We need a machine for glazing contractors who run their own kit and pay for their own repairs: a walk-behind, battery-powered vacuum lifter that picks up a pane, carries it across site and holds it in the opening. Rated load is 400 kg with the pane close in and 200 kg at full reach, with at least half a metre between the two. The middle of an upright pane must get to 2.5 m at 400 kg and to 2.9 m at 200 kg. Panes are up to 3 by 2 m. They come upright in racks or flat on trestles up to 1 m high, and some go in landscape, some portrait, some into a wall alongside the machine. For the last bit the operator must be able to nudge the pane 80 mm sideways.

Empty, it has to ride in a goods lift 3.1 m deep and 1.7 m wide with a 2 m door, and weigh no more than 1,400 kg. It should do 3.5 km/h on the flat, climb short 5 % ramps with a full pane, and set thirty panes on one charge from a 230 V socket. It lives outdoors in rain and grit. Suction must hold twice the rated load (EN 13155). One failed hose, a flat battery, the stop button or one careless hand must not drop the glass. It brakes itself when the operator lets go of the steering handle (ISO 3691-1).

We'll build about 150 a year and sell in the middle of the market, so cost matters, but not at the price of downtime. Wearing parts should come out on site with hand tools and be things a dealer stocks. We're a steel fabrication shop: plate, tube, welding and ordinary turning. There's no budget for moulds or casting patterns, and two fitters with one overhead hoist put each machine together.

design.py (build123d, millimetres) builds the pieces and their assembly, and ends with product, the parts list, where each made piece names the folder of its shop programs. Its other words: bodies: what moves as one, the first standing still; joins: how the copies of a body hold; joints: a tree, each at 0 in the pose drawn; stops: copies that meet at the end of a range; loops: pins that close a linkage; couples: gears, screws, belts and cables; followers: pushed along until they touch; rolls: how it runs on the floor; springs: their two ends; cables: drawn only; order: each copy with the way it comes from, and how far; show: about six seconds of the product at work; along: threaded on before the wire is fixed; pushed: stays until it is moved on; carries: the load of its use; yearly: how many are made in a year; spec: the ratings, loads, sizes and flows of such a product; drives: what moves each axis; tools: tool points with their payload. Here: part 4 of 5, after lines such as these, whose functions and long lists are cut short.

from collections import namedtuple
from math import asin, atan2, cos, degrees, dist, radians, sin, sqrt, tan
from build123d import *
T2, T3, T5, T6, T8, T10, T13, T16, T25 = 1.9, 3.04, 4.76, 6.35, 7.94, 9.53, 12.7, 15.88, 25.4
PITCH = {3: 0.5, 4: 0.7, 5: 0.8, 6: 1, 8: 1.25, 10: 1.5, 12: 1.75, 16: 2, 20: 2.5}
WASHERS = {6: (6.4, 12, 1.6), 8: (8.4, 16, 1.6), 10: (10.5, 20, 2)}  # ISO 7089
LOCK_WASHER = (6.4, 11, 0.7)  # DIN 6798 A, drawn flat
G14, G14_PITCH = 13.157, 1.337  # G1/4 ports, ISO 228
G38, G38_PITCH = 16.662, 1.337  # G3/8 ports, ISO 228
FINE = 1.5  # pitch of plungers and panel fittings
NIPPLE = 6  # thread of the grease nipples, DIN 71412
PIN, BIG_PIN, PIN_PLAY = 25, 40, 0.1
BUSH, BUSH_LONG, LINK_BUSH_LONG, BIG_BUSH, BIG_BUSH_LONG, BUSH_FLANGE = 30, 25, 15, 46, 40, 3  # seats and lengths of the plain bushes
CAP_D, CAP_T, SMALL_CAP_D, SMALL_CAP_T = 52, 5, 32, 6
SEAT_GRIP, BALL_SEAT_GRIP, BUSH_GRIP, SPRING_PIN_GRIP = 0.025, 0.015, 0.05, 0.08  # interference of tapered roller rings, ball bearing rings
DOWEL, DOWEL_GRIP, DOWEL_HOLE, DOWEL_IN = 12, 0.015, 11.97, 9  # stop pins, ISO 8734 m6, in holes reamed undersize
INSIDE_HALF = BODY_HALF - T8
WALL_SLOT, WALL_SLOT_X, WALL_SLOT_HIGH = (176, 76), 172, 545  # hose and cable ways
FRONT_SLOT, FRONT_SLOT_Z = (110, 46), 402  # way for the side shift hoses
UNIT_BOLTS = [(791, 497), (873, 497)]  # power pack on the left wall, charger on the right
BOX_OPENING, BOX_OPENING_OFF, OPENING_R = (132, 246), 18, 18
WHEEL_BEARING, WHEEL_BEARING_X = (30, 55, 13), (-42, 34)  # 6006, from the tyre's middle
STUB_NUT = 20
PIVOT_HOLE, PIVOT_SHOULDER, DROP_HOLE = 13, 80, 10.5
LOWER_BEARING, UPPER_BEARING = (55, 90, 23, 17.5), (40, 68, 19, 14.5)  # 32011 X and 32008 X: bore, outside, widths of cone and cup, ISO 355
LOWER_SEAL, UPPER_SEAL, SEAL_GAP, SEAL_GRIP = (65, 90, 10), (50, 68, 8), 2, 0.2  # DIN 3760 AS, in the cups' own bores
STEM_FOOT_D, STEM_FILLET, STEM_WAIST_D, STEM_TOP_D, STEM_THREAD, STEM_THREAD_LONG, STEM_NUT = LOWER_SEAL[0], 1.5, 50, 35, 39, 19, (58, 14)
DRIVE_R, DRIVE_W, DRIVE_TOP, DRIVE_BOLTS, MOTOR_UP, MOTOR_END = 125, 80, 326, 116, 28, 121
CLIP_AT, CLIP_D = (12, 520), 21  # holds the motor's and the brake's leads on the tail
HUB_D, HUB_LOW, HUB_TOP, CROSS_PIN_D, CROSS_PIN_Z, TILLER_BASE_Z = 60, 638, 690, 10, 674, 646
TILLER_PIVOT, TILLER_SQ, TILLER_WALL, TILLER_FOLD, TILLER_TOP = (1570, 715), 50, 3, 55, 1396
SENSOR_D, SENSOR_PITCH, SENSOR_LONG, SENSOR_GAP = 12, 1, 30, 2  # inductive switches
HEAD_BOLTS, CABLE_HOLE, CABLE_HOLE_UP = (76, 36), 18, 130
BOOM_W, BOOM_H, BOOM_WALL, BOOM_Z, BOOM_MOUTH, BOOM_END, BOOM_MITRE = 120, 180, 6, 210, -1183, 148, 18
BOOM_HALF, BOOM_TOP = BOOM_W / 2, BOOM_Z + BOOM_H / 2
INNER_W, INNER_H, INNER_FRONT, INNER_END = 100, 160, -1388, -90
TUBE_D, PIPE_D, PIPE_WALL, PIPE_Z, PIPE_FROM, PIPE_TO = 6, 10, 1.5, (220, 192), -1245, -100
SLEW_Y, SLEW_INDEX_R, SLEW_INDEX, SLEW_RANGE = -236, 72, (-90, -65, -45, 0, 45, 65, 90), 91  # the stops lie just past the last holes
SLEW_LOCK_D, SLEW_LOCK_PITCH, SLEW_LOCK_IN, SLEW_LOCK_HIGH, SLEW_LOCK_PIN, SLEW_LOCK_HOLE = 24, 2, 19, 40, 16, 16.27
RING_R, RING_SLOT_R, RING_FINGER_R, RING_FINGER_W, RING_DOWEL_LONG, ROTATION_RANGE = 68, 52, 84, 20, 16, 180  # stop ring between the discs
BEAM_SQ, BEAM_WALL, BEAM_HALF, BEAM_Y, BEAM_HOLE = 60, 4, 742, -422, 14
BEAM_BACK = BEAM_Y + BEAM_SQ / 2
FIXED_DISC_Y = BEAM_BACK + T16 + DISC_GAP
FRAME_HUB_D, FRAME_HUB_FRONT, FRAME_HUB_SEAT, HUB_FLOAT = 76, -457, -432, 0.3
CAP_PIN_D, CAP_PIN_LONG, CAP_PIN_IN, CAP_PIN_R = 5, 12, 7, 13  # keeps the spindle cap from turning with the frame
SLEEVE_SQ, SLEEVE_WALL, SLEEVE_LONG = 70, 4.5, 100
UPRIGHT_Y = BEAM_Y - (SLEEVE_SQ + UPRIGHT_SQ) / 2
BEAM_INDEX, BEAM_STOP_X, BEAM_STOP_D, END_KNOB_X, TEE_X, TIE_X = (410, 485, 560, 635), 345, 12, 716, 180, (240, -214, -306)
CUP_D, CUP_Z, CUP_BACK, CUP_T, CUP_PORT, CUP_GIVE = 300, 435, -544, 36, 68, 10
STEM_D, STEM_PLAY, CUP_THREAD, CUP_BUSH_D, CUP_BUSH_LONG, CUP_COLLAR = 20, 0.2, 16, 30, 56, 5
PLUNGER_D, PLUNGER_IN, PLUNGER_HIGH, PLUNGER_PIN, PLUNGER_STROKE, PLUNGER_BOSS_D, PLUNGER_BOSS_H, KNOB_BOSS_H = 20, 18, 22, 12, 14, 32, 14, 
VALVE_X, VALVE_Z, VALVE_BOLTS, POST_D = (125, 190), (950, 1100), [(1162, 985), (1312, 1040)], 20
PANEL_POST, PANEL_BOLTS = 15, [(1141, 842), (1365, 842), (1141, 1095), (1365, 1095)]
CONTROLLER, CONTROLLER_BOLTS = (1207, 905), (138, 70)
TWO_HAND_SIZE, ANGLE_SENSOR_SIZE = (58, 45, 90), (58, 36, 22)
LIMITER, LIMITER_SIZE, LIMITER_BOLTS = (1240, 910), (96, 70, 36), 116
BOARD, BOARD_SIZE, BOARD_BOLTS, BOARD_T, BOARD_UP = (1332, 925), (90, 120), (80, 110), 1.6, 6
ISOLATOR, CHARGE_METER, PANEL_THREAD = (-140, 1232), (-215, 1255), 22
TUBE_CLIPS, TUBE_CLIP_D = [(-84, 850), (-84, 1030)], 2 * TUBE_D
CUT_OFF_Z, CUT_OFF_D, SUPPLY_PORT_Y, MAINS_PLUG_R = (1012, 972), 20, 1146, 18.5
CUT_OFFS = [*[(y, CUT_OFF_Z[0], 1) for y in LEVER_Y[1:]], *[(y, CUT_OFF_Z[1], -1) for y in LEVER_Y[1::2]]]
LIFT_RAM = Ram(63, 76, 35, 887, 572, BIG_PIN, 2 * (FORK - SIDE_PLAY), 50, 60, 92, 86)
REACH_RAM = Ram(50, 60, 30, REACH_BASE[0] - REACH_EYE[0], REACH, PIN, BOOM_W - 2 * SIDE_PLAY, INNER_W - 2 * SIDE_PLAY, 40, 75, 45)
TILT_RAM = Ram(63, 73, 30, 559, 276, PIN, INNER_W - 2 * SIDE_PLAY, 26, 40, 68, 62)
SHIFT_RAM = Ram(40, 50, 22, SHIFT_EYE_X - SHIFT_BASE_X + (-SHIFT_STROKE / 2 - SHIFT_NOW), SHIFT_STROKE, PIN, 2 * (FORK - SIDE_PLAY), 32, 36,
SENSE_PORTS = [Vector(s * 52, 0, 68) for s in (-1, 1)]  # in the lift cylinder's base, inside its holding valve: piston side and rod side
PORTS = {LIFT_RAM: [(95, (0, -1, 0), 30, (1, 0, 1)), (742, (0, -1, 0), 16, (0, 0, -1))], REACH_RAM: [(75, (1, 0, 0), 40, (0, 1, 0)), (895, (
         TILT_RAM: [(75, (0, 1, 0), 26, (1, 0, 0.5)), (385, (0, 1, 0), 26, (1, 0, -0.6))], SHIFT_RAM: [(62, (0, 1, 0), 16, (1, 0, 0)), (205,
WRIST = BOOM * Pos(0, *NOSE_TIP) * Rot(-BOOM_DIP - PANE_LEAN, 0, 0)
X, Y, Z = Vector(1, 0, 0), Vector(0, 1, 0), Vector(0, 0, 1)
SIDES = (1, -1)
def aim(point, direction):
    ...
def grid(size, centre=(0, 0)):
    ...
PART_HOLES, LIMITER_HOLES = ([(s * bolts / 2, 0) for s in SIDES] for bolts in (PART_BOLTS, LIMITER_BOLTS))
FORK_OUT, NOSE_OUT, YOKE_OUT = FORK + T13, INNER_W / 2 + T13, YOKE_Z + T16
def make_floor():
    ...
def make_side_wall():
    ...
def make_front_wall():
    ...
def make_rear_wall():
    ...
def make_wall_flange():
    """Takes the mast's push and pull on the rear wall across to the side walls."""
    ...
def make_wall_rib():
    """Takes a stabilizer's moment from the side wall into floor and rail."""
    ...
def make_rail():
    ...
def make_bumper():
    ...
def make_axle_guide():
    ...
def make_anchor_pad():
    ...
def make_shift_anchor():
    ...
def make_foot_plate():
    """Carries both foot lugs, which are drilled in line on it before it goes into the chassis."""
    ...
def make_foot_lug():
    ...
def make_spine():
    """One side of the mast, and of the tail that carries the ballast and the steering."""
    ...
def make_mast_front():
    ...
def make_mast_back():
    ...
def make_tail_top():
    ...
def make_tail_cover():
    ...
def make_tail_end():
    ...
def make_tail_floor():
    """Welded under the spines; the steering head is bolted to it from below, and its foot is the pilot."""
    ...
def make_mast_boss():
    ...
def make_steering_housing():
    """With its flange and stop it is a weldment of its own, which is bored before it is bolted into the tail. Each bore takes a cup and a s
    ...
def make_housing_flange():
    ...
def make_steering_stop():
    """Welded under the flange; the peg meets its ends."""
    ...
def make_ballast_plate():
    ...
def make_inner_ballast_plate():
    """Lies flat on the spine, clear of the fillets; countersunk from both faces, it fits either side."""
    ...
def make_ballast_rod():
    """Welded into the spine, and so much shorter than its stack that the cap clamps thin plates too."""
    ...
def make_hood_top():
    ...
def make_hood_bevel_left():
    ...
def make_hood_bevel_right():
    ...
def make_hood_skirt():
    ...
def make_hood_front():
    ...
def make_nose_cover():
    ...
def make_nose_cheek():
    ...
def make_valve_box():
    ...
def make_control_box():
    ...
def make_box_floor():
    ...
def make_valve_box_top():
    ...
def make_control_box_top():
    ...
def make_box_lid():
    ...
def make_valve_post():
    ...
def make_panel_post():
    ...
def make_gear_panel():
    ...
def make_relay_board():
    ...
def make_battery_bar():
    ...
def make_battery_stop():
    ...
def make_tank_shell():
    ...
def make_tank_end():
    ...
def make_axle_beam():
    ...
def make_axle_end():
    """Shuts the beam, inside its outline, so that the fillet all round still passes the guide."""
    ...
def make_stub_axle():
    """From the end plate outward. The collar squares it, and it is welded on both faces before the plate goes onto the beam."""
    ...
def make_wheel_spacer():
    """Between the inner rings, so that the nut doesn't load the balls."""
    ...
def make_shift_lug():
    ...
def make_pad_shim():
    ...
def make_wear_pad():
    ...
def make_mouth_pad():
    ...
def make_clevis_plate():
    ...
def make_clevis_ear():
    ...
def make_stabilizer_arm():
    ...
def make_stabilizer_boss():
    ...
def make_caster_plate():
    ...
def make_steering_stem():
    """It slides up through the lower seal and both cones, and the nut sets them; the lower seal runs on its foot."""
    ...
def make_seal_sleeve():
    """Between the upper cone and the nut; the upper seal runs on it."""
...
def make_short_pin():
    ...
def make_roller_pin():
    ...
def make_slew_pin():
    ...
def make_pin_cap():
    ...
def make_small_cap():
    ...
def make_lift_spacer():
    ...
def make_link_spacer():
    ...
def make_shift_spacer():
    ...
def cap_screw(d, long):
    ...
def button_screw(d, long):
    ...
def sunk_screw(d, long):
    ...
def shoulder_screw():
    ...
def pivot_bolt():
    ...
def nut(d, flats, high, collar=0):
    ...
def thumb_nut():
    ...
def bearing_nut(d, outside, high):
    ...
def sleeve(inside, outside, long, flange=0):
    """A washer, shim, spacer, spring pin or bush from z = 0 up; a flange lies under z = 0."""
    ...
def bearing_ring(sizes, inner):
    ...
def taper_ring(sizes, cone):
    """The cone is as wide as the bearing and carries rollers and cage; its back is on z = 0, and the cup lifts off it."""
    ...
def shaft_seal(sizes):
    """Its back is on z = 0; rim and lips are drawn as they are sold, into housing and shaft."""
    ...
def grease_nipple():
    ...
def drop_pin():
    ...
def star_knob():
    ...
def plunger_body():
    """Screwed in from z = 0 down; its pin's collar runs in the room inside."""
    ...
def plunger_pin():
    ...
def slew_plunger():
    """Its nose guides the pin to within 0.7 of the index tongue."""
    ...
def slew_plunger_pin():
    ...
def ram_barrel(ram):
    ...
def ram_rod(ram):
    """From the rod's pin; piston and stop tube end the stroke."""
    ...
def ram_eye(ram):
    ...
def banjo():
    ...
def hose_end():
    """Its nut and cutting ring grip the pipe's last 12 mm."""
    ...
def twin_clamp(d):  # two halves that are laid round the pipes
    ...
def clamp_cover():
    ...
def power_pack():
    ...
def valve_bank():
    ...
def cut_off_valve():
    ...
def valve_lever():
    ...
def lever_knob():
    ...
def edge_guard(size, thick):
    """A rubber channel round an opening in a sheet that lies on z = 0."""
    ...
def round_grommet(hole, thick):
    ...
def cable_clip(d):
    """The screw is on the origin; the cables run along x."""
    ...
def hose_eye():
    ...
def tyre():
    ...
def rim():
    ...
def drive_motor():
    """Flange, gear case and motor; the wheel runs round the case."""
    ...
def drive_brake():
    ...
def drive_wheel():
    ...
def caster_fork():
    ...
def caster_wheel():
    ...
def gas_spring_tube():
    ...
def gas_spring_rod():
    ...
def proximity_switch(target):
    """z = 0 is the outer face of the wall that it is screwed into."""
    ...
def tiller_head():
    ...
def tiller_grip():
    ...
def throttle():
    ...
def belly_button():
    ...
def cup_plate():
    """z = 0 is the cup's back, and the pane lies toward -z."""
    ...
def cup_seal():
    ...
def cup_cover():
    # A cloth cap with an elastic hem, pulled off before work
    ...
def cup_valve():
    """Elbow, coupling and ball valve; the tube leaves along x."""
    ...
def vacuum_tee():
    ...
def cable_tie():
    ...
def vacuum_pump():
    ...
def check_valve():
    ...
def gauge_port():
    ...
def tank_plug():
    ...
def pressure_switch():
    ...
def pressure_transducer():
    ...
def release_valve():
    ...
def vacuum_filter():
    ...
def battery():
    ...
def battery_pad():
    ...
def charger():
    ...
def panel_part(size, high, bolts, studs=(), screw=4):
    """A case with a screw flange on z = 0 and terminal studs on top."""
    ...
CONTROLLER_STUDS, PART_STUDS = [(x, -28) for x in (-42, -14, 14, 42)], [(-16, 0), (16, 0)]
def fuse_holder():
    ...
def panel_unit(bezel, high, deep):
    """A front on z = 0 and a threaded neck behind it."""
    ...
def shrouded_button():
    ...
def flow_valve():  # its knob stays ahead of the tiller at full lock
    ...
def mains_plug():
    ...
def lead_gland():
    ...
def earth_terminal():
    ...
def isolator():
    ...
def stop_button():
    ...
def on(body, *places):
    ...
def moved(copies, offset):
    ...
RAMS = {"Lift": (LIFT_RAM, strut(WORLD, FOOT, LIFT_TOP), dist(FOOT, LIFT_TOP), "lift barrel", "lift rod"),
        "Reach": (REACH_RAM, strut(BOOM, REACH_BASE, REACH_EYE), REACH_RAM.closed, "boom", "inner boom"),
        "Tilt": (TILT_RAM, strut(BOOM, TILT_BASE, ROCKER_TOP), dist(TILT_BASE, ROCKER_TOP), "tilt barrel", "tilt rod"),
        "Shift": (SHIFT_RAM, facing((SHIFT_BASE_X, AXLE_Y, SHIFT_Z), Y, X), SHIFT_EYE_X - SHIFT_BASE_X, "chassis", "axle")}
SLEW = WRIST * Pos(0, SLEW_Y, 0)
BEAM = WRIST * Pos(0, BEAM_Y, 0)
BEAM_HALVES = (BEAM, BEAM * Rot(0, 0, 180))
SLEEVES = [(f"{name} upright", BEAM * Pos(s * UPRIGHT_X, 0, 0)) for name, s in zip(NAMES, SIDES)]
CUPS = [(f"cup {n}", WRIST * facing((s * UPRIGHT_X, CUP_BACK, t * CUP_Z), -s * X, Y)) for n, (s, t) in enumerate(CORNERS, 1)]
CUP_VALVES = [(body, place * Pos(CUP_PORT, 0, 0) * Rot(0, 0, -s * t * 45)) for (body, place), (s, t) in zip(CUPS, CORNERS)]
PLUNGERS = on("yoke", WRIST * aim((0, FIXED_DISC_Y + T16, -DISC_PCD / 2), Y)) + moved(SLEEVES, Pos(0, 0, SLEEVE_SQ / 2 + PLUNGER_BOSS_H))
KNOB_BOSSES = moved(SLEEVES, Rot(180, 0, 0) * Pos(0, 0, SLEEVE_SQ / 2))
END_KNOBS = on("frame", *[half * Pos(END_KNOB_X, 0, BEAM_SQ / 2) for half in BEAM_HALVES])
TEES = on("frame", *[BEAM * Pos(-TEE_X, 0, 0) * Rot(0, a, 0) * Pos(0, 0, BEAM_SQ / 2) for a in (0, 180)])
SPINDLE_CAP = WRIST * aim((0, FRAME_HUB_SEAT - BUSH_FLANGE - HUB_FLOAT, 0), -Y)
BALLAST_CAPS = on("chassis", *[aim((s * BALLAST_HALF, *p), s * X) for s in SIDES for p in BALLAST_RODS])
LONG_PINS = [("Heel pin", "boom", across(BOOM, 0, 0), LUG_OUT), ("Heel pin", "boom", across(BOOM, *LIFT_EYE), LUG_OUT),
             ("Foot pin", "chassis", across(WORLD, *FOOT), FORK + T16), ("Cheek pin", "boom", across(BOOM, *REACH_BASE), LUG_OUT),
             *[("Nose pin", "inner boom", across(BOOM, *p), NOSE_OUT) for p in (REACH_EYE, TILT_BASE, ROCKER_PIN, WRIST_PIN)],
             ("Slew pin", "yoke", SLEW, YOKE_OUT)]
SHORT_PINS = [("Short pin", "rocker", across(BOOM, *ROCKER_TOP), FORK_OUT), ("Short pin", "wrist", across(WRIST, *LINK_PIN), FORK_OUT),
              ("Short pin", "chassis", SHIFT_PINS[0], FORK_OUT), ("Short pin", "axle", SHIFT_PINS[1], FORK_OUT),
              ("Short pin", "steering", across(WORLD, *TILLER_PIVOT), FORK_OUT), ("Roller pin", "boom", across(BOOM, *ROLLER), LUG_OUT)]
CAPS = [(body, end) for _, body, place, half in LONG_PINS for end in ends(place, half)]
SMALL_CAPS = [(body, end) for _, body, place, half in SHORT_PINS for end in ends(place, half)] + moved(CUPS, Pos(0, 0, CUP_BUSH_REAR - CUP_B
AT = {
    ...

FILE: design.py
    "Ring dowel": on("yoke", WRIST * aim((0, FIXED_DISC_Y + DOWEL_IN, RING_SLOT_R), -Y)) + on("frame", WRIST * aim((0, BEAM_BACK + T16 - DOWEL_IN, RING_FINGER_R), Y)),
    "Spindle cap": on("yoke", SPINDLE_CAP),
    "Cap pin": on("yoke", SPINDLE_CAP * Pos(CAP_PIN_R, 0, -CAP_PIN_IN)),
    "Spindle screw": on("yoke", SPINDLE_CAP * Pos(0, 0, 10)),
    "Slew plunger": on("yoke", SLEW * Pos(0, SLEW_INDEX_R, YOKE_OUT)),
    "Slew plunger pin": on("slew lock", SLEW * Pos(0, SLEW_INDEX_R, YOKE_OUT)),
    "Plunger": PLUNGERS,
    "Plunger pin": [(body, place) for body, (_, place) in zip(("rotation lock", "left lock", "right lock"), PLUNGERS)],
    # Cup frame
    "Index disc": on("frame", WRIST * Pos(0, BEAM_BACK + T16, 0)),
    "Frame hub": on("frame", WRIST * aim((0, BEAM_BACK + T16, 0), -Y)),
    "Hub bush": on("frame", WRIST * aim((0, BEAM_BACK + T16, 0), -Y), WRIST * aim((0, FRAME_HUB_SEAT, 0), Y)),
    "Beam half": on("frame", *BEAM_HALVES),
    "Beam stop": on("frame", *[half * aim((BEAM_STOP_X, 0, -BEAM_SQ / 2), -Z) for half in BEAM_HALVES]),
    "Vacuum tee": TEES,
    "Tee screw": moved(TEES, Pos(0, 0, 12)),
    "Cable tie": on("frame", *[BEAM * Pos(x, 0, 0) for x in TIE_X]),
    "Sleeve": SLEEVES,
    "Upright": moved(SLEEVES, Pos(0, UPRIGHT_Y - BEAM_Y, 0)),
    "Plunger boss": moved(SLEEVES, Pos(0, 0, SLEEVE_SQ / 2)),
    "Knob boss": KNOB_BOSSES + moved(END_KNOBS, Pos(0, 0, -BEAM_WALL - KNOB_BOSS_H)),
    "Star knob": moved(KNOB_BOSSES, Pos(0, 0, KNOB_BOSS_H)) + END_KNOBS,
    "Cup bush": [(body, place * aim((0, UPRIGHT_Y - BEAM_Y, t * CUP_Z), Y)) for body, place in SLEEVES for t in SIDES],
    "Cup spring": moved(CUPS, Pos(0, 0, CUP_COLLAR)),
    **{name: CUPS for name in ("Cup stem", "Cup plate", "Cup seal", "Cup cover")},
    "Cup valve": CUP_VALVES,
    # Pins
    **{name: [(body, place) for piece, body, place, _ in LONG_PINS + SHORT_PINS if piece == name] for name, *_ in LONG_PINS + SHORT_PINS},
    "Pin cap": CAPS + BALLAST_CAPS,
    "Pin screw": moved(CAPS, Pos(0, 0, CAP_T)),
    "Small cap": SMALL_CAPS,
    "Sunk screw": moved(SMALL_CAPS, Pos(0, 0, SMALL_CAP_T)),
}
AT["Lever knob"] = AT["Valve lever"]


def placed(name, shape):
    return [place * shape for _, place in AT[name]]


if __name__ == "__main__":
    assembly = Compound(children=[
        *placed("Floor", make_floor()),  # Floor
        *placed("Side wall", make_side_wall()),  # Side wall
        *placed("Front wall", make_front_wall()),  # Front wall
        *placed("Rear wall", make_rear_wall()),  # Rear wall
        *placed("Wall flange", make_wall_flange()),  # Wall flange
        *placed("Rail", make_rail()),  # Rail
        *placed("Bumper", make_bumper()),  # Bumper
        *placed("Axle guide", make_axle_guide()),  # Axle guide
        *placed("Anchor pad", make_anchor_pad()),  # Anchor pad
        *placed("Shift anchor", make_shift_anchor()),  # Shift anchor
        *placed("Foot lug", make_foot_lug()),  # Foot lug
        *placed("Foot plate", make_foot_plate()),  # Foot plate
        *placed("Spine", make_spine()),  # Spine
        *placed("Mast front", make_mast_front()),  # Mast front
        *placed("Mast back", make_mast_back()),  # Mast back
        *placed("Tail top", make_tail_top()),  # Tail top
        *placed("Tail end", make_tail_end()),  # Tail end
        *placed("Battery stop", make_battery_stop()),  # Battery stop
        *placed("Mast boss", make_mast_boss()),  # Mast boss
        *placed("Steering housing", make_steering_housing()),  # Steering housing
        *placed("Steering stop", make_steering_stop()),  # Steering stop
        *placed("Axle beam", make_axle_beam()),  # Axle beam
        *placed("Shift lug", make_shift_lug()),  # Shift lug
        *placed("Clevis plate", make_clevis_plate()),  # Clevis plate
        *placed("Clevis ear", make_clevis_ear()),  # Clevis ear
        *placed("Stabilizer arm", make_stabilizer_arm()),  # Stabilizer arm
        *placed("Stabilizer boss", make_stabilizer_boss()),  # Stabilizer boss
        *placed("Caster plate", make_caster_plate()),  # Caster plate
        *placed("Outer boom", make_outer_boom()),  # Outer boom
        *placed("Boom end", make_boom_end()),  # Boom end
        *placed("Heel cheek", make_heel_cheek()),  # Heel cheek
        *placed("Lift lug", make_lift_lug()),  # Lift lug
        *placed("Hoist bar", make_hoist_bar()),  # Hoist bar
        *placed("Lug saddle", make_lug_saddle()),  # Lug saddle
        *placed("Mouth strap", make_mouth_strap()),  # Mouth strap
        *placed("Mouth bridge", make_mouth_bridge()),  # Mouth bridge
        *placed("Rocker", make_rocker()),  # Rocker
        *placed("Pivot boss", make_pivot_boss()),  # Pivot boss
        *placed("Tilt link", make_tilt_link()),  # Tilt link
        *placed("Wrist plate", make_wrist_plate()),  # Wrist plate
        *placed("Wrist web", make_wrist_web()),  # Wrist web
        *placed("Index tongue", make_index_tongue()),  # Index tongue
        *placed("Lower tongue", make_lower_tongue()),  # Lower tongue
        *placed("Slew boss", make_slew_boss()),  # Slew boss
        *placed("Yoke top", make_yoke_top()),  # Yoke top
        *placed("Yoke bottom", make_yoke_bottom()),  # Yoke bottom
        *placed("Fixed disc", make_fixed_disc()),  # Fixed disc
        *placed("Spindle", make_spindle()),  # Spindle
        *placed("Stop ring", make_stop_ring()),  # Stop ring
        *placed("Index disc", make_index_disc()),  # Index disc
        *placed("Frame hub", make_frame_hub()),  # Frame hub
        *placed("Beam half", make_beam_half()),  # Beam half
        *placed("Beam stop", make_beam_stop()),  # Beam stop
        *placed("Sleeve", make_sleeve()),  # Sleeve
        *placed("Upright", make_upright()),  # Upright
        *placed("Plunger boss", make_plunger_boss()),  # Plunger boss
        *placed("Knob boss", make_knob_boss()),  # Knob boss
        *placed("Cup bush", make_cup_bush()),  # Cup bush
        *placed("Stub axle", make_stub_axle()),  # Stub axle
        *placed("Steering stem", make_steering_stem()),  # Steering stem
        *placed("Steering plate", make_steering_plate()),  # Steering plate
        *placed("Steering peg", make_steering_peg()),  # Steering peg
        *placed("Tiller hub", make_tiller_hub()),  # Tiller hub
        *placed("Tiller base", make_tiller_base()),  # Tiller base
        *placed("Tiller cheek", make_tiller_cheek()),  # Tiller cheek
        *placed("Stop bar", make_stop_bar()),  # Stop bar
        *placed("Tiller arm", make_tiller_arm()),  # Tiller arm
        *placed("Tiller boss", make_tiller_boss()),  # Tiller boss
        *placed("Spring post", make_spring_post()),  # Spring post
        *placed("Head flange", make_head_flange()),  # Head flange
        *placed("Inner boom", make_inner_boom()),  # Inner boom
        *placed("Inner boom end", make_inner_boom_end()),  # Inner boom end
        *placed("Nose plate", make_nose_plate()),  # Nose plate
        *placed("Ballast plate", make_ballast_plate()),  # Ballast plate
        *placed("Valve post", make_valve_post()),  # Valve post
        *placed("Panel post", make_panel_post()),  # Panel post
        *placed("Tank shell", make_tank_shell()),  # Tank shell
        *placed("Tank end", make_tank_end()),  # Tank end
        *placed("Battery bar", make_battery_bar()),  # Battery bar
        *placed("Hood top", make_hood_top()),  # Hood top
        *placed("Hood bevel left", make_hood_bevel_left()),  # Hood bevel left
        *placed("Hood bevel right", make_hood_bevel_right()),  # Hood bevel right
        *placed("Hood skirt", make_hood_skirt()),  # Hood skirt
        *placed("Hood front", make_hood_front()),  # Hood front
        *placed("Nose cover", make_nose_cover()),  # Nose cover
        *placed("Nose cheek", make_nose_cheek()),  # Nose cheek
        *placed("Valve box", make_valve_box()),  # Valve box
        *placed("Control box", make_control_box()),  # Control box
        *placed("Box floor", make_box_floor()),  # Box floor
        *placed("Valve box top", make_valve_box_top()),  # Valve box top
        *placed("Control box top", make_control_box_top()),  # Control box top
        *placed("Box lid", make_box_lid()),  # Box lid
        *placed("Gear panel", make_gear_panel()),  # Gear panel
        *placed("Pipe", make_pipe()),  # Pipe
        *placed("Wheel spacer", make_wheel_spacer()),  # Wheel spacer
        *placed("Ballast rod", make_ballast_rod()),  # Ballast rod
        *placed("Roller", make_roller()),  # Roller
        *placed("Pin cap", make_pin_cap()),  # Pin cap
        *placed("Small cap", make_small_cap()),  # Small cap
        *placed("Spindle cap", make_spindle_cap()),  # Spindle cap
        *placed("Cup stem", make_cup_stem()),  # Cup stem
        *placed("Heel pin", make_heel_pin()),  # Heel pin
        *placed("Foot pin", make_foot_pin()),  # Foot pin
        *placed("Cheek pin", make_cheek_pin()),  # Cheek pin
        *placed("Nose pin", make_nose_pin()),  # Nose pin
        *placed("Short pin", make_short_pin()),  # Short pin
        *placed("Roller pin", make_roller_pin()),  # Roller pin
        *placed("Slew pin", make_slew_pin()),  # Slew pin
        *placed("Wear pad", make_wear_pad()),  # Wear pad
        *placed("Mouth pad", make_mouth_pad()),  # Mouth pad
        *placed("Pad shim", make_pad_shim()),  # Pad shim
        *placed("Lift spacer", make_lift_spacer()),  # Lift spacer
        *placed("Link spacer", make_link_spacer()),  # Link spacer
        *placed("Shift spacer", make_shift_spacer()),  # Shift spacer
        *placed("Cup spring", make_cup_spring()),  # Cup spring
        *placed("Relay board", make_relay_board()),  # Relay board
        *placed("Wall rib", make_wall_rib()),  # Wall rib
        *placed("Tail floor", make_tail_floor()),  # Tail floor
        *placed("Housing flange", make_housing_flange()),  # Housing flange
        *placed("Axle end", make_axle_end()),  # Axle end
        *placed("Slew peg", make_slew_peg()),  # Slew peg
        *placed("Inner ballast plate", make_inner_ballast_plate()),  # Inner ballast plate
        *placed("Tail cover", make_tail_cover()),  # Tail cover
        *placed("Seal sleeve", make_seal_sleeve()),  # Seal sleeve
        *placed("Cover screw", cap_screw(6, 10)),  # Cover screw
        *placed("Nose screw", cap_screw(6, 12)),  # Nose screw
        *placed("Nose washer", sleeve(*WASHERS[6])),  # Nose washer
        *placed("Tail screw", cap_screw(6, 12)),  # Tail screw
        *placed("Lid screw", button_screw(5, 10)),  # Lid screw
        *placed("Lid nut", nut(5, 8, 4.7)),  # Lid nut
        *placed("Box bolt", cap_screw(8, 12)),  # Box bolt
        *placed("Unit bolt", cap_screw(10, 20)),  # Unit bolt
        *placed("Unit washer", sleeve(*WASHERS[10])),  # Unit washer
        *placed("Valve bolt", cap_screw(8, 80)),  # Valve bolt
        *placed("Clamp screw", cap_screw(6, 40)),  # Clamp screw
        *placed("Tank bolt", cap_screw(8, 16)),  # Tank bolt
        *placed("Pump screw", cap_screw(6, 12)),  # Pump screw
        *placed("Battery screw", cap_screw(6, 90)),  # Battery screw
        *placed("Panel screw", cap_screw(6, 16)),  # Panel screw
        *placed("Limiter screw", cap_screw(6, 16)),  # Limiter screw
        *placed("Sensor screw", cap_screw(4, 10)),  # Sensor screw
        *placed("Part screw", cap_screw(4, 10)),  # Part screw
        *placed("Fuse screw", cap_screw(4, 10)),  # Fuse screw
        *placed("Earth screw", cap_screw(6, 10)),  # Earth screw
        *placed("Earth washer", sleeve(*LOCK_WASHER)),  # Earth washer
        *placed("Clip screw", cap_screw(6, 10)),  # Clip screw
        *placed("Board screw", cap_screw(3, 12)),  # Board screw
        *placed("Clevis bolt", sunk_screw(10, 20)),  # Clevis bolt
        *placed("Pivot bolt", pivot_bolt()),  # Pivot bolt
        *placed("Pivot nut", thumb_nut()),  # Pivot nut
        *placed("Caster bolt", cap_screw(8, 16)),  # Caster bolt
        *placed("Caster washer", sleeve(*WASHERS[8])),  # Caster washer
        *placed("Housing bolt", cap_screw(10, 25)),  # Housing bolt
        *placed("Drive bolt", cap_screw(10, 30)),  # Drive bolt
        *placed("Head screw", cap_screw(6, 20)),  # Head screw
        *placed("Tee screw", cap_screw(4, 16)),  # Tee screw
        *placed("Pin screw", cap_screw(10, 20)),  # Pin screw
        *placed("Ballast screw", cap_screw(10, 40)),  # Ballast screw
        *placed("Tube clip screw", cap_screw(6, 12)),  # Tube clip screw
        *placed("Tube clip nut", nut(6, 10, 5.2)),  # Tube clip nut
        *placed("Sunk screw", sunk_screw(8, 20)),  # Sunk screw
        *placed("Spindle screw", sunk_screw(10, 30)),  # Spindle screw
        *placed("Eye nut", nut(8, 13, 6.8)),  # Eye nut
        *placed("Wheel nut", bearing_nut(STUB_NUT, 35, 11)),  # Wheel nut
        *placed("Wheel washer", sleeve(21, 37, 3)),  # Wheel washer
        *placed("Cross pin", sleeve(6, CROSS_PIN_D + SPRING_PIN_GRIP, HUB_D)),  # Cross pin
        *placed("Cap pin", sleeve(3, CAP_PIN_D + SPRING_PIN_GRIP, CAP_PIN_LONG)),  # Cap pin
        *placed("Steering nut", bearing_nut(STEM_THREAD, *STEM_NUT)),  # Steering nut
        *placed("Ring dowel", sleeve(0, DOWEL + DOWEL_GRIP, RING_DOWEL_LONG)),  # Ring dowel
        *placed("Shoulder screw", shoulder_screw()),  # Shoulder screw
        *placed("Drop pin", drop_pin()),  # Drop pin
        *placed("Board spacer", sleeve(3.2, 6, BOARD_UP)),  # Board spacer
        *placed("Panel nut", nut(PANEL_THREAD, 27, 5)),  # Panel nut
        *placed("Hose eye", hose_eye()),  # Hose eye
        *placed("Star knob", star_knob()),  # Star knob
        *placed("Heel bush", sleeve(BIG_PIN, BIG_BUSH + BUSH_GRIP, BIG_BUSH_LONG)),  # Heel bush
        *placed("Bush", sleeve(PIN, BUSH + BUSH_GRIP, BUSH_LONG)),  # Bush

        *placed("Link bush", sleeve(PIN, BUSH + BUSH_GRIP, LINK_BUSH_LONG)),  # Link bush
        *placed("Slew bush", sleeve(BIG_PIN, BIG_BUSH + BUSH_GRIP, BUSH_LONG, 60)),  # Slew bush
        *placed("Hub bush", sleeve(BIG_PIN, BIG_BUSH + BUSH_GRIP, BUSH_LONG, 60)),  # Hub bush
        *placed("Wheel bearing inner", bearing_ring(WHEEL_BEARING, True)),  # Wheel bearing inner
        *placed("Wheel bearing outer", bearing_ring(WHEEL_BEARING, False)),  # Wheel bearing outer
        *placed("Steering bearing cone", taper_ring(UPPER_BEARING, True)),  # Steering bearing cone
        *placed("Steering bearing cup", taper_ring(UPPER_BEARING, False)),  # Steering bearing cup
        *placed("Lower bearing cone", taper_ring(LOWER_BEARING, True)),  # Lower bearing cone
        *placed("Lower bearing cup", taper_ring(LOWER_BEARING, False)),  # Lower bearing cup
        *placed("Lower seal", shaft_seal(LOWER_SEAL)),  # Lower seal
        *placed("Upper seal", shaft_seal(UPPER_SEAL)),  # Upper seal
        *placed("Grease nipple", grease_nipple()),  # Grease nipple
        *placed("Plunger", plunger_body()),  # Plunger
        *placed("Plunger pin", plunger_pin()),  # Plunger pin
        *placed("Slew plunger", slew_plunger()),  # Slew plunger
        *placed("Slew plunger pin", slew_plunger_pin()),  # Slew plunger pin
        *placed("Lift barrel", ram_barrel(LIFT_RAM)),  # Lift barrel
        *placed("Lift rod", ram_rod(LIFT_RAM)),  # Lift rod
        *placed("Lift eye", ram_eye(LIFT_RAM)),  # Lift eye
        *placed("Reach barrel", ram_barrel(REACH_RAM)),  # Reach barrel
        *placed("Reach rod", ram_rod(REACH_RAM)),  # Reach rod
        *placed("Reach eye", ram_eye(REACH_RAM)),  # Reach eye
        *placed("Tilt barrel", ram_barrel(TILT_RAM)),  # Tilt barrel
        *placed("Tilt rod", ram_rod(TILT_RAM)),  # Tilt rod
        *placed("Tilt eye", ram_eye(TILT_RAM)),  # Tilt eye
        *placed("Shift barrel", ram_barrel(SHIFT_RAM)),  # Shift barrel
        *placed("Shift rod", ram_rod(SHIFT_RAM)),  # Shift rod
        *placed("Shift eye", ram_eye(SHIFT_RAM)),  # Shift eye
        *placed("Banjo", banjo()),  # Banjo
        *placed("Hose end", hose_end()),  # Hose end
        *placed("Pipe clamp", twin_clamp(PIPE_D)),  # Pipe clamp
        *placed("Tube clamp", twin_clamp(TUBE_D)),  # Tube clamp
        *placed("Clamp cover", clamp_cover()),  # Clamp cover
        *placed("Power pack", power_pack()),  # Power pack
        *placed("Valve bank", valve_bank()),  # Valve bank
        *placed("Pressure transducer", pressure_transducer()),  # Pressure transducer
        *placed("Load limiter", panel_part(LIMITER_SIZE[:2], LIMITER_SIZE[2], LIMITER_HOLES, screw=6)),  # Load limiter
        *placed("Angle sensor", panel_part(ANGLE_SENSOR_SIZE[:2], ANGLE_SENSOR_SIZE[2], PART_HOLES)),  # Angle sensor
        *placed("Reach switch", proximity_switch(BOOM_HALF - INNER_W / 2)),  # Reach switch
        *placed("Cut-off valve", cut_off_valve()),  # Cut-off valve
        *placed("Wall grommet", edge_guard(WALL_SLOT, T8)),  # Wall grommet
        *placed("Front grommet", edge_guard(FRONT_SLOT, T8)),  # Front grommet
        *placed("Tiller grommet", round_grommet(CABLE_HOLE, TILLER_WALL)),  # Tiller grommet
        *placed("Cable clip", cable_clip(CLIP_D)),  # Cable clip
        *placed("Tube clip", cable_clip(TUBE_CLIP_D)),  # Tube clip
        *placed("Box grommet", edge_guard(BOX_OPENING, T3)),  # Box grommet
        *placed("Valve lever", valve_lever()),  # Valve lever
        *placed("Lever knob", lever_knob()),  # Lever knob
        *placed("Flow valve", flow_valve()),  # Flow valve
        *placed("Tyre", tyre()),  # Tyre
        *placed("Rim", rim()),  # Rim
        *placed("Caster fork", caster_fork()),  # Caster fork
        *placed("Caster wheel", caster_wheel()),  # Caster wheel
        *placed("Drive motor", drive_motor()),  # Drive motor
        *placed("Drive brake", drive_brake()),  # Drive brake
        *placed("Drive wheel", drive_wheel()),  # Drive wheel
        *placed("Gas spring tube", gas_spring_tube()),  # Gas spring tube
        *placed("Gas spring rod", gas_spring_rod()),  # Gas spring rod
        *placed("Tiller head", tiller_head()),  # Tiller head
        *placed("Tiller switch", proximity_switch(FORK_OUT - TILLER_SQ / 2)),  # Tiller switch
        *placed("Tiller grip", tiller_grip()),  # Tiller grip
        *placed("Throttle", throttle()),  # Throttle
        *placed("Belly button", belly_button()),  # Belly button
        *placed("Cup plate", cup_plate()),  # Cup plate
        *placed("Cup seal", cup_seal()),  # Cup seal
        *placed("Cup cover", cup_cover()),  # Cup cover
        *placed("Cup valve", cup_valve()),  # Cup valve
        *placed("Vacuum tee", vacuum_tee()),  # Vacuum tee
        *placed("Cable tie", cable_tie()),  # Cable tie
        *placed("Vacuum pump", vacuum_pump()),  # Vacuum pump
        *placed("Check valve", check_valve()),  # Check valve
        *placed("Gauge port", gauge_port()),  # Gauge port
        *placed("Tank plug", tank_plug()),  # Tank plug
        *placed("Vacuum switch", pressure_switch()),  # Vacuum switch
        *placed("Release valve", release_valve()),  # Release valve
        *placed("Vacuum filter", vacuum_filter()),  # Vacuum filter
        *placed("Battery", battery()),  # Battery
        *placed("Battery pad", battery_pad()),  # Battery pad
        *placed("Charger", charger()),  # Charger
        *placed("Mains plug", mains_plug()),  # Mains plug
        *placed("Lead gland", lead_gland()),  # Lead gland
        *placed("Traction controller", panel_part((120, 96), 45, grid(CONTROLLER_BOLTS), CONTROLLER_STUDS)),  # Traction controller
        *placed("Main contactor", panel_part((58, 50), 58, PART_HOLES, PART_STUDS)),  # Main contactor
        *placed("Main fuse", fuse_holder()),  # Main fuse
        *placed("Service fuse", fuse_holder()),  # Service fuse
        *placed("Control fuse", fuse_holder()),  # Control fuse
        *placed("Two-hand relay", panel_part(TWO_HAND_SIZE[:2], TWO_HAND_SIZE[2], PART_HOLES)),  # Two-hand relay
        *placed("Earth terminal", earth_terminal()),  # Earth terminal
        *placed("Isolator", isolator()),  # Isolator
        *placed("Stop button", stop_button()),  # Stop button
        *placed("Vacuum gauge", panel_unit(54, 22, 18)),  # Vacuum gauge
        *placed("Release button", shrouded_button()),  # Release button
        *placed("Suction button", panel_unit(30, 12, 40)),  # Suction button
        *placed("Suction switch", panel_unit(30, 20, 40)),  # Suction switch
        *placed("Key switch", panel_unit(30, 14, 40)),  # Key switch
        *placed("Charge meter", panel_unit(52, 10, 30)),  # Charge meter
        *placed("Alarm", panel_unit(30, 18, 40)),  # Alarm
    ])


# ---- What the pieces are
S355, S690, S235, DC01, C45, CRMO = "structural steel S355", "structural steel S690", "mild steel S235", "steel DC01", "steel C45", "alloy steel 42CrMo4"
POM, STAINLESS, FR4, BRONZE = "acetal (POM)", "stainless steel 304", "FR4", "phosphor bronze"
YELLOW, BLACK, ZINC, CHROME, WHITE, GREEN = "#ee9a0c paint", "#121214 paint", "zinc steel", "chrome", "white plastic", "green plastic"
VALVE = "four-spool hand lever valve 40 L/min, spring-centred, with port reliefs, pump switch and five cavities for cut-off valves"
CASTER = "heavy-duty swivel caster 104 mm, polyurethane on an iron centre, 600 kg"
SLEW_LOCK = "spring index plunger M24 x 2, pin 16 hardened to 56 HRC, with cam lever"
PROXIMITY = "inductive proximity switch M12 x 1 x 30, 4 mm, flush, 24 V, with lock nut and side lead"
DRIVE = "drive wheel unit 250 x 80, motor 24 V 1200 W, gearbox 30:1, spring-applied brake 16 N m"
HANDLE = "tiller head 24 V with throttle, horn and belly switch"
CUP = "vacuum cup 300, nitrile seal on an aluminium plate"
BUSHES = "graphite-plugged bronze bush {}, outside s6, bore E6 and H8 once pressed in, 100 MPa"


def made(material, finish, *names):
    return {name: {"folder": name.lower().replace(" ", "_"), "material": material, "finish": finish} for name in names}


def bought(name, finish=ZINC, material=None, grams=None, *threads):
    words = {"bought": name, "finish": finish, "material": material, "grams": grams, "threads": list(threads)}
    return {key: value for key, value in words.items() if value}


def thread(outside, d, pitch, start, end):
    return {"male": outside, "d": d, "pitch": pitch, "from": list(start), "to": list(end)}


def male(d, long, pitch=None):
    return thread(True, d, pitch or PITCH[d], (0, 0, 0), (0, 0, -long))


def female(d, mouth, inward, long, pitch=None):
    return thread(False, d, pitch or PITCH[d], mouth, Vector(mouth) + inward * long)


def ram_name(ram):
    return f"hydraulic cylinder {ram.bore}/{ram.rod} x {ram.stroke:.0f}, 200 bar, with load-holding valve"


def ram_ports(ram):
    return [female(G38, Z * z + Vector(face) * (ram.outside / 2 + boss), -Vector(face), 12, G38_PITCH) for z, face, boss, _ in PORTS[ram]]


PORT_THREAD, NECK_THREAD = male(G14, 6, G14_PITCH), male(PANEL_THREAD, 14, FINE)
PIECES = {
    **made(S355, YELLOW, "Floor", "Side wall", "Front wall", "Rear wall", "Wall flange", "Rail", "Bumper", "Axle guide", "Anchor pad", "Shift anchor", "Foot lug",
           "Spine", "Mast front", "Mast back", "Tail top", "Tail end", "Battery stop", "Mast boss", "Steering housing", "Steering stop", "Axle beam", "Shift lug",
           "Clevis plate", "Clevis ear", "Stabilizer arm", "Stabilizer boss", "Caster plate", "Outer boom", "Boom end", "Heel cheek", "Lift lug", "Hoist bar",
           "Lug saddle", "Mouth strap", "Mouth bridge", "Rocker", "Pivot boss", "Wrist plate", "Wrist web", "Index tongue", "Lower tongue", "Slew boss",
           "Yoke top", "Yoke bottom", "Fixed disc", "Spindle", "Index disc", "Frame hub", "Beam half", "Beam stop", "Sleeve", "Upright", "Plunger boss", "Knob boss",
           "Cup bush", "Stub axle", "Foot plate", "Ballast rod"),
    **made(S355, BLACK, "Steering stem", "Steering plate", "Steering peg", "Tiller hub", "Tiller base", "Tiller cheek", "Stop bar", "Tiller arm", "Tiller boss",
           "Spring post", "Head flange", "Inner boom", "Inner boom end", "Nose plate"),
    **made(S235, BLACK, "Ballast plate", "Valve post", "Panel post", "Tank shell", "Tank end", "Battery bar"),
    **made(DC01, BLACK, "Hood top", "Hood bevel left", "Hood bevel right", "Hood skirt", "Hood front", "Nose cover", "Nose cheek", "Valve box", "Control box",
           "Box floor", "Valve box top", "Control box top", "Box lid"),
    **made(S235, ZINC, "Gear panel", "Pipe", "Wheel spacer", "Stop ring"),
    **made(C45, ZINC, "Roller", "Pin cap", "Small cap", "Spindle cap", "Cup stem"),
    **made(CRMO, CHROME, "Heel pin", "Foot pin", "Cheek pin", "Nose pin", "Short pin", "Roller pin", "Slew pin"),
    **made(POM, WHITE, "Wear pad", "Mouth pad", "Lift spacer", "Link spacer", "Shift spacer"),
    **made(STAINLESS, STAINLESS, "Cup spring", "Pad shim"),
    **made(FR4, GREEN, "Relay board"),
    **made(S355, YELLOW, "Wall rib", "Tail floor", "Housing flange", "Axle end", "Slew peg"),
    **made(S235, BLACK, "Inner ballast plate", "Tail cover"),
    **made(STAINLESS, STAINLESS, "Seal sleeve"),
    **made(S690, YELLOW, "Tilt link"),
    "Cover screw": bought("ISO4762 M6x10"),
    "Nose screw": bought("ISO4762 M6x12"),
    "Nose washer": bought("ISO7089 M6"),
    "Tail screw": bought("ISO4762 M6x12"),
    "Lid screw": bought("ISO7380 M5x10"),
    "Lid nut": bought("ISO4032 M5", BLACK),
    "Box bolt": bought("ISO4762 M8x12"),
    "Unit bolt": bought("ISO4762 M10x20"),
    "Unit washer": bought("ISO7089 M10"),
    "Valve bolt": bought("ISO4762 M8x80"),
    "Clamp screw": bought("ISO4762 M6x40"),
    "Tank bolt": bought("ISO4762 M8x16"),
    "Pump screw": bought("ISO4762 M6x12"),
    "Battery screw": bought("ISO4762 M6x90"),
    "Panel screw": bought("ISO4762 M6x16"),
    "Limiter screw": bought("ISO4762 M6x16"),
    "Sensor screw": bought("ISO4762 M4x10"),
    "Part screw": bought("ISO4762 M4x10"),
    "Fuse screw": bought("ISO4762 M4x10"),
    "Earth screw": bought("ISO4762 M6x10"),
    "Earth washer": bought("toothed lock washer DIN 6798 A 6.4", ZINC, "spring steel", 0.4),
    "Clip screw": bought("ISO4762 M6x10"),
    "Board screw": bought("ISO4762 M3x12"),
    "Clevis bolt": bought("ISO10642 M10x20"),
    "Pivot bolt": bought("shoulder screw ISO 7379 13 x 80, M10, 12.9", ZINC, "steel", 105, thread(True, 10, 1.5, (0, 0, -PIVOT_SHOULDER), (0, 0, -PIVOT_SHOULDER - 16))),
    "Pivot nut": bought("flat knurled thumb nut M10, 36 x 8", ZINC, "steel", 50, female(10, (0, 0, 0), Z, 8)),
    "Caster bolt": bought("ISO4762 M8x16"),
    "Caster washer": bought("ISO7089 M8"),
    "Housing bolt": bought("ISO4762 M10x25"),
    "Drive bolt": bought("ISO4762 M10x30"),
    "Head screw": bought("ISO4762 M6x20"),
    "Tee screw": bought("ISO4762 M4x16"),
    "Pin screw": bought("ISO4762 M10x20"),
    "Ballast screw": bought("ISO4762 M10x40"),
    "Tube clip screw": bought("ISO4762 M6x12"),
    "Tube clip nut": bought("ISO4032 M6"),
    "Sunk screw": bought("ISO10642 M8x20"),
    "Spindle screw": bought("ISO10642 M10x30"),
    "Eye nut": bought("ISO4032 M8"),
    "Wheel nut": bought("self-locking bearing nut M20 x 1.5, 35 x 11", ZINC, "steel", 50, thread(False, STUB_NUT, FINE, (0, 0, 0), (0, 0, 11))),
    "Wheel washer": bought("ISO7089 M20"),
    "Cross pin": bought("spring pin ISO 8752 10 x 60", "blackened steel", "spring steel", 23),
    "Cap pin": bought("spring pin ISO 8752 5 x 12", "blackened steel", "spring steel", 1.2),
    "Steering nut": bought("self-locking slotted round nut M39 x 1.5, 58 x 14", ZINC, "steel", 140, thread(False, STEM_THREAD, FINE, (0, 0, 0), (0, 0, STEM_NUT[1]))),
    "Ring dowel": bought("dowel pin ISO 8734 12 x 16", "steel", "steel", 14),
    "Shoulder screw": bought("shoulder screw ISO 7379 10 x 20, M8", "blackened steel", "steel", 25, male(8, 13)),
    "Drop pin": bought("headed pin ISO 2341 10 x 90", "blackened steel", "steel", 65),
    "Board spacer": bought("nylon spacer 3.2 x 6 x 6", WHITE, "PA6", 0.2),
    "Panel nut": bought("panel nut M22 x 1.5", "black plastic", "PA6-GF30", 3, thread(False, PANEL_THREAD, FINE, (0, 0, 0), (0, 0, 5))),
    "Hose eye": bought("hose guide eye bolt M8", ZINC, "steel", 55, male(8, 16)),
    "Star knob": bought("star knob 46 with M10 x 25 stud, self-locking by a nylon patch", "black plastic", "steel", 40, thread(True, 10, 1.5, (0, 0, 10), (0, 0, -15))),
    "Heel bush": bought(BUSHES.format("40 x 46 x 40"), BRONZE, BRONZE, 140),
    "Bush": bought(BUSHES.format("25 x 30 x 25"), BRONZE, BRONZE, 47),
    "Link bush": bought(BUSHES.format("25 x 30 x 15"), BRONZE, BRONZE, 28),
    "Slew bush": bought(BUSHES.format("40 x 46 x 28, flanged"), BRONZE, BRONZE, 130),
    "Hub bush": bought(BUSHES.format("40 x 46 x 28, flanged"), BRONZE, BRONZE, 130),
    "Wheel bearing inner": bought("ball bearing 6006-2RS, 30 x 55 x 13", "steel", "steel", 55),
    "Wheel bearing outer": bought("ball bearing 6006-2RS, 30 x 55 x 13", "steel", "steel", 65),
    "Steering bearing cone": bought("tapered roller bearing cone 32008 X, 40 x 68 x 19", "steel", "steel", 170),
    "Steering bearing cup": bought("tapered roller bearing cup 32008 X, 40 x 68 x 19", "steel", "steel", 100),
    "Lower bearing cone": bought("tapered roller bearing cone 32011 X, 55 x 90 x 23", "steel", "steel", 360),
    "Lower bearing cup": bought("tapered roller bearing cup 32011 X, 55 x 90 x 23", "steel", "steel", 200),
    "Lower seal": bought("radial shaft seal DIN 3760 AS 65 x 90 x 10, NBR", "black rubber", "rubber NBR", 55),
    "Upper seal": bought("radial shaft seal DIN 3760 AS 50 x 68 x 8, NBR", "black rubber", "rubber NBR", 25),
    "Grease nipple": bought("grease nipple DIN 71412 A M6", ZINC, "steel", 3, male(NIPPLE, 5.5)),
    "Plunger": bought("spring index plunger M20 x 1.5, pin 12, with rest position", ZINC, "steel", 75, male(PLUNGER_D, PLUNGER_IN, FINE)),
    "Plunger pin": bought("spring index plunger M20 x 1.5, pin 12, with rest position", "black plastic", "steel", 75),
    "Slew plunger": bought(SLEW_LOCK, ZINC, "steel", 115, male(SLEW_LOCK_D, SLEW_LOCK_IN, SLEW_LOCK_PITCH)),
    "Slew plunger pin": bought(SLEW_LOCK, "black plastic", "steel", 115),
    "Lift barrel": bought(ram_name(LIFT_RAM), BLACK, "steel", 10500, *ram_ports(LIFT_RAM), *[female(G14, mouth, s * X, 8, G14_PITCH) for mouth, s in zip(SENSE_PORTS, SIDES)]),
    "Lift rod": bought(ram_name(LIFT_RAM), CHROME, "steel", 5700),
    "Lift eye": bought(ram_name(LIFT_RAM), BLACK, "steel", 1300),
    "Reach barrel": bought(ram_name(REACH_RAM), BLACK, "steel", 8200, *ram_ports(REACH_RAM)),
    "Reach rod": bought(ram_name(REACH_RAM), CHROME, "steel", 5600),
    "Reach eye": bought(ram_name(REACH_RAM), BLACK, "steel", 900),
    "Tilt barrel": bought(ram_name(TILT_RAM), BLACK, "steel", 5600, *ram_ports(TILT_RAM)),
    "Tilt rod": bought(ram_name(TILT_RAM), CHROME, "steel", 3200),
    "Tilt eye": bought(ram_name(TILT_RAM), BLACK, "steel", 450),
    "Shift barrel": bought(ram_name(SHIFT_RAM), BLACK, "steel", 2100, *ram_ports(SHIFT_RAM)),
    "Shift rod": bought(ram_name(SHIFT_RAM), CHROME, "steel", 900),
    "Shift eye": bought(ram_name(SHIFT_RAM), BLACK, "steel", 300),
    "Banjo": bought("banjo hose fitting G3/8 with bolt and ferrule", "#b9a67c paint", "steel", 130, male(G38, 10, G38_PITCH)),
    "Hose end": bought("hose fitting with cutting ring union 10 L", ZINC, "steel", 90),
    "Pipe clamp": bought("twin pipe clamp for 10 mm", "#0f4a3c plastic", "PP", 55),
    "Tube clamp": bought("twin pipe clamp for 6 mm", "#0f4a3c plastic", "PP", 58),
    "Clamp cover": bought("cover plate for a twin pipe clamp", ZINC, "steel", 38),
    "Power pack": bought("hydraulic power pack 24 V 2200 W, 6 L/min, relief 180 bar, 5 L tank, with start contactor", "dark grey paint", "steel", 19000,
                         *[female(10, (INSIDE_HALF, *p), -X, 16) for p in UNIT_BOLTS]),
    "Valve bank": bought(VALVE, BLACK, "cast iron", 8500, *[female(CUT_OFF_D, (VALVE_X[1], y, z), -X, 26, FINE) for y, z, _ in CUT_OFFS]),
    "Pressure transducer": bought("pressure transducer G1/4, 250 bar, 24 V, 4 to 20 mA", "steel", "stainless steel 304", 70, PORT_THREAD),
    "Load limiter": bought("load moment limiter 24 V for two pressures, angle, lean and reach, with two valve outputs of 3 A and creep, stop and alarm contacts", "black plastic", "PA6-GF30", 350),
    "Angle sensor": bought("two-axis inclination sensor 24 V, 0.2 degrees, CAN, with one switch input", "black plastic", "aluminium", 110),
    "Reach switch": bought(PROXIMITY, "nickel", "brass", 20, male(SENSOR_D, BOOM_WALL, SENSOR_PITCH)),
    "Cut-off valve": bought("2/2 solenoid poppet valve M20 x 1.5, 250 bar, 24 V 18 W, shut without current, free return", "black plastic", "steel", 300, male(CUT_OFF_D, 24, FINE)),
    "Wall grommet": bought("rubber edge grommet for 8 mm plate", "black rubber", "rubber EPDM", 30),
    "Front grommet": bought("rubber edge grommet for 8 mm plate, short", "black rubber", "rubber EPDM", 18),
    "Tiller grommet": bought("rubber grommet 8 x 18 for 3 mm", "black rubber", "rubber EPDM", 2),
    "Cable clip": bought("cushioned P-clip 21, a cable clamp", ZINC, "steel", 16),
    "Tube clip": bought("cushioned P-clip 12, a cable clamp", ZINC, "steel", 11),
    "Box grommet": bought("rubber edge grommet for 3 mm sheet", "black rubber", "rubber EPDM", 28),
    "Valve lever": bought(VALVE, ZINC, "steel", 110),
    "Lever knob": bought(VALVE, "black plastic", "PP", 15),
    "Flow valve": bought("panel flow control valve 25 L/min, 250 bar", "black plastic", "steel", 280, male(PANEL_THREAD, 14, FINE)),
    "Tyre": bought("solid wheel 4.00-8 on a split steel rim, 950 kg", "black rubber", "rubber", 9000),
    "Rim": bought("solid wheel 4.00-8 on a split steel rim, 950 kg", "#3b4449 paint", "steel", 5200),
    "Caster fork": bought(CASTER, ZINC, "steel", 1300),
    "Caster wheel": bought(CASTER, "#f0641e plastic", "TPU", 1000),
    "Drive motor": bought(DRIVE, "#26292b paint", "steel", 21000, *[female(10, (x, y, DRIVE_TOP), -Z, 18) for x, y in grid((DRIVE_BOLTS, DRIVE_BOLTS))]),
    "Drive brake": bought(DRIVE, "#8d7f62 paint", "steel", 1700),
    "Drive wheel": bought(DRIVE, "black rubber", "rubber", 6000),
    "Gas spring tube": bought("gas spring 600 N, 80 stroke, with eyes", BLACK, "steel", 130),
    "Gas spring rod": bought("gas spring 600 N, 80 stroke, with eyes", CHROME, "steel", 70),
    "Tiller head": bought(HANDLE, "#55575b plastic", "PA6-GF30", 1300, *[female(6, (x, y, 0), Z, 16) for x, y in grid(HEAD_BOLTS)]),
    "Tiller switch": bought(PROXIMITY, "nickel", "brass", 20, male(SENSOR_D, T13, SENSOR_PITCH)),
    "Tiller grip": bought(HANDLE, "black plastic", "PA6-GF30", 250),
    "Throttle": bought(HANDLE, "#e8962a plastic", "ABS", 50),
    "Belly button": bought(HANDLE, "#a8242c plastic", "ABS", 60),
    "Cup plate": bought(CUP, "aluminium", "aluminium", 1900, female(CUP_THREAD, (0, 0, -3), -Z, 17, FINE), female(G14, (CUP_PORT, 0, 0), -Z, 10, G14_PITCH)),
    "Cup seal": bought(CUP, "light grey rubber", "rubber NBR", 600),
    "Cup cover": bought("non-woven cup cover 300 with elastic hem", "white fabric", "fabric", 15),
    "Cup valve": bought("G1/4 elbow with quick coupling and ball valve", "nickel", "brass", 160, male(G14, 8, G14_PITCH)),
    "Vacuum tee": bought("push-in tee with fixing hole", WHITE, "PBT-GF30", 12),
    "Cable tie": bought("cable tie 5 x 300", WHITE, "PA6", 2),
    "Vacuum pump": bought("diaphragm vacuum pump 24 V 60 W, 35 L/min, -85 kPa", "aluminium", "aluminium", 1600),
    "Check valve": bought("vacuum check valve G1/4", "brass", "brass", 50, PORT_THREAD),
    "Gauge port": bought("push-in fitting G1/4", "nickel", "brass", 20, PORT_THREAD),
    "Tank plug": bought("drain plug G1/4", "brass", "brass", 16, PORT_THREAD),
    "Vacuum switch": bought("vacuum switch G1/4, on at -65 and off at -75 kPa, 24 V 5 A", "black plastic", "steel", 140, PORT_THREAD),
    "Release valve": bought("3/2 impulse solenoid valve G1/4, 24 V 6 W, with suppressor plugs, stays as it was last switched", "black plastic", "aluminium", 220, PORT_THREAD, female(G14, (0, 0, 54), -Z, 8, G14_PITCH)),
    "Vacuum filter": bought("in-line bowl filter G1/4 with a gauge tapping", "brass", "brass", 150, PORT_THREAD, female(G14, (0, 14, 28), -Y, 8, G14_PITCH)),
    "Battery": bought("sealed lead-acid battery 12 V 120 Ah", "dark grey plastic", "ABS", 33000),
    "Battery pad": bought("self-adhesive foam rubber strip 300 x 30 x 3", "black rubber", "foam", 5),
    "Charger": bought("on-board battery charger 230 V to 24 V 15 A, earthed, with mains fuse, thermal cut-out and drive-inhibit contact", "aluminium", "aluminium", 2400, *[female(10, (-INSIDE_HALF, *p), X, 16) for p in UNIT_BOLTS]),
    "Mains plug": bought("earthed mains plug CEE 7/7, 16 A, moulded on the lead", "black plastic", "PVC", 45),
    "Lead gland": bought("GLAND M16", "black plastic"),
    "Traction controller": bought("traction controller 24 V 150 A with brake and contactor outputs, and tiller, creep, charger and inhibit inputs", "black plastic", "aluminium", 900),
    "Main contactor": bought("main contactor 24 V 200 A", "black plastic", "bakelite", 600),
    "Main fuse": bought("bolt-down fuse 200 A in its holder", "black plastic", "bakelite", 120),
    "Service fuse": bought("bolt-down fuse 20 A in its holder", "black plastic", "bakelite", 110),
    "Control fuse": bought("fuse 10 A in its holder", "black plastic", "bakelite", 100),
    "Two-hand relay": bought("two-hand safety relay ISO 13851 type III C, 24 V, three make contacts of 5 A", "yellow plastic", "PA6", 220),
    "Earth terminal": bought("ring terminal M6 for the earth wire", "brass", "brass", 2),
    "Isolator": bought("emergency battery isolator 250 A", "black plastic", "bakelite", 550, thread(True, PANEL_THREAD, FINE, (0, 0, 24), (0, 0, -T3)), thread(True, 8, 1.25, (0, 0, 36), (0, 0, 24))),
    "Stop button": bought("red mushroom knob M8", "#c81e28 plastic", "ABS", 25, female(8, (0, 0, 24), Z, 14)),
    "Vacuum gauge": bought("panel vacuum gauge 54 with a contact that is closed from 0 to -60 kPa, 24 V 1 A", CHROME, "steel", 110, NECK_THREAD),
    "Release button": bought("push button 22 mm with a full shroud, one make and one break contact, 24 V 5 A", "green plastic", "PA6", 40, NECK_THREAD),
    "Suction button": bought("push button 22 mm, 24 V 5 A, blue", "blue plastic", "PA6", 40, NECK_THREAD),
    "Suction switch": bought("guarded on-off switch 22 mm, 24 V 5 A", "black plastic", "PA6", 45, NECK_THREAD),
    "Key switch": bought("key switch 22 mm, 24 V 10 A", CHROME, "zinc", 70, NECK_THREAD),
    "Charge meter": bought("battery charge meter 24 V", "black plastic", "ABS", 60, NECK_THREAD),
    "Alarm": bought("flashing buzzer 22 mm, 24 V 0.5 W", "red plastic", "PC", 25, NECK_THREAD),
}


def names(*wanted):
    """Copies by name; a name without a number stands for all copies of that piece."""
    return [copy for name in wanted for copy in ([f"{name}-{n}" for n in range(1, len(AT[name]) + 1)] if name in AT else [name])]


def some(name, *numbers):
    return [f"{name}-{n}" for n in numbers]


def home(copy):
    """A copy's body and place."""
    name, _, number = copy.rpartition("-")
    return AT[name][int(number) - 1]


BODIES = {"chassis": []}
for copy in names(*AT):
    BODIES.setdefault(home(copy)[0], []).append(copy)


# ---- Joins; the shop's welds are MAG fillets, but each stabilizer arm is first bevelled 12 deep above and below, round its boss
# Cap screws on pins, cup stems, and the housing, drive, clevis and caster bolts go in with thread locker; G1/4 and G3/8 threads with sealant or
# their bonded seals. Both are listed as plain threads
def join(kind, first, *others):
    """Each copy of first with each copy of the others."""
    return [[a, b, kind] for a in names(first) for b in names(*others)]


def join_in_turn(kind, many, few):
    """The copies of many, shared out in turn among those of few."""
    many, few = (names(*group) if isinstance(group, list) else names(group) for group in (many, few))
    return [[copy, few[n * len(few) // len(many)], kind] for n, copy in enumerate(many)]


GEAR_POSTS, LIMITER_POSTS = names("Panel post")[:len(PANEL_BOLTS)], names("Panel post")[len(PANEL_BOLTS):]
JOINS = [
    *join("weld", "Floor", "Rail", "Side wall", "Front wall", "Rear wall", "Foot plate", "Battery stop"),
    *join("weld", "Foot plate", "Foot lug"),
    *join("weld", "Rear wall", "Side wall", "Rail", "Foot lug", "Spine"),
    *join("weld", "Wall flange", "Rear wall", "Side wall"),
    *join("weld", "Front wall", "Side wall", "Rail"),
    *join("weld", "Rail", "Bumper", "Axle guide"),
    *join("weld", "Anchor pad", "Axle guide", "Shift anchor"),
    *join("weld", "Spine", "Mast front", "Mast back", "Tail top", "Tail end", "Mast boss", "Tail floor"),
    *join("weld", "Housing flange", "Steering housing", "Steering stop"),
    *join("weld", "Floor", "Wall rib"),
    *[pair for part in ("Rail", "Side wall") for pair in join_in_turn("weld", "Wall rib", part)],
    *join_in_turn("weld", "Ballast rod", "Spine"),
    *join("weld", "Hood top", "Hood bevel left", "Hood bevel right", "Hood front"),
    *join_in_turn("weld", "Hood skirt", ["Hood bevel left", "Hood bevel right"]),
    *join("weld", "Hood front", "Hood skirt"),
    *join("weld", "Nose cover", "Nose cheek"),
    *join("weld", "Valve box", "Box floor-1", "Valve box top", "Valve post", *LIMITER_POSTS, *names("Lid nut")[:6]),
    *join("weld", "Control box", "Box floor-2", "Control box top", *GEAR_POSTS, *names("Lid nut")[6:]),
    *join_in_turn("weld", "Tank end", "Tank shell"),
    *join("weld", "Axle beam", "Axle end", "Shift lug"),
    *join_in_turn("weld", "Stub axle", "Axle end"),
    *join_in_turn("weld", "Clevis ear", "Clevis plate"),
    *join_in_turn("weld", "Stabilizer boss", "Stabilizer arm"),
    *join_in_turn("weld", "Caster plate", "Stabilizer arm"),
    *join("weld", "Steering plate", "Steering stem", "Steering peg"),
    *join("weld", "Tiller base", "Tiller hub", "Tiller cheek"),
    *join("weld", "Stop bar", "Tiller cheek"),
    *join("weld", "Tiller arm", "Tiller boss", "Spring post", "Head flange"),
    *join("weld", "Outer boom", "Boom end", "Heel cheek", "Lift lug", "Lug saddle", "Mouth strap", "Mouth bridge"),
    *join("weld", "Hoist bar", "Lift lug"),
    *join("weld", "Mouth bridge", "Mouth strap"),
    *join("weld", "Inner boom", "Nose plate", "Inner boom end"),
    *join("weld", "Pivot boss-1", "Rocker"),
    *join("weld", "Wrist plate", "Pivot boss-2", "Wrist web", "Index tongue", "Lower tongue"),
    *join("weld", "Slew boss", "Index tongue", "Lower tongue"),
    *join("weld", "Fixed disc", "Yoke top", "Yoke bottom", "Spindle"),
    *join("weld", "Yoke bottom", "Slew peg"),
    *join("weld", "Frame hub", "Index disc", "Beam half"),
    *join("weld", "Index disc", "Beam half"),
    *[pair for part in ("Beam stop", some("Knob boss", 3, 4)) for pair in join_in_turn("weld", part, "Beam half")],
    *[pair for part in ("Upright", "Plunger boss", some("Knob boss", 1, 2)) for pair in join_in_turn("weld", part, "Sleeve")],
    *join_in_turn("weld", "Cup bush", "Upright"),
    *[pair for name in RAMS for pair in join("weld", f"{name} rod", f"{name} eye")],  # by the cylinder's maker
    *join("press", "Heel bush", "Mast boss"),
    *join_in_turn("press", "Bush", ["Pivot boss", "Roller", "Tiller boss"]),
    *join_in_turn("press", "Link bush", "Tilt link"),
    *join("press", "Slew bush", "Slew boss"),
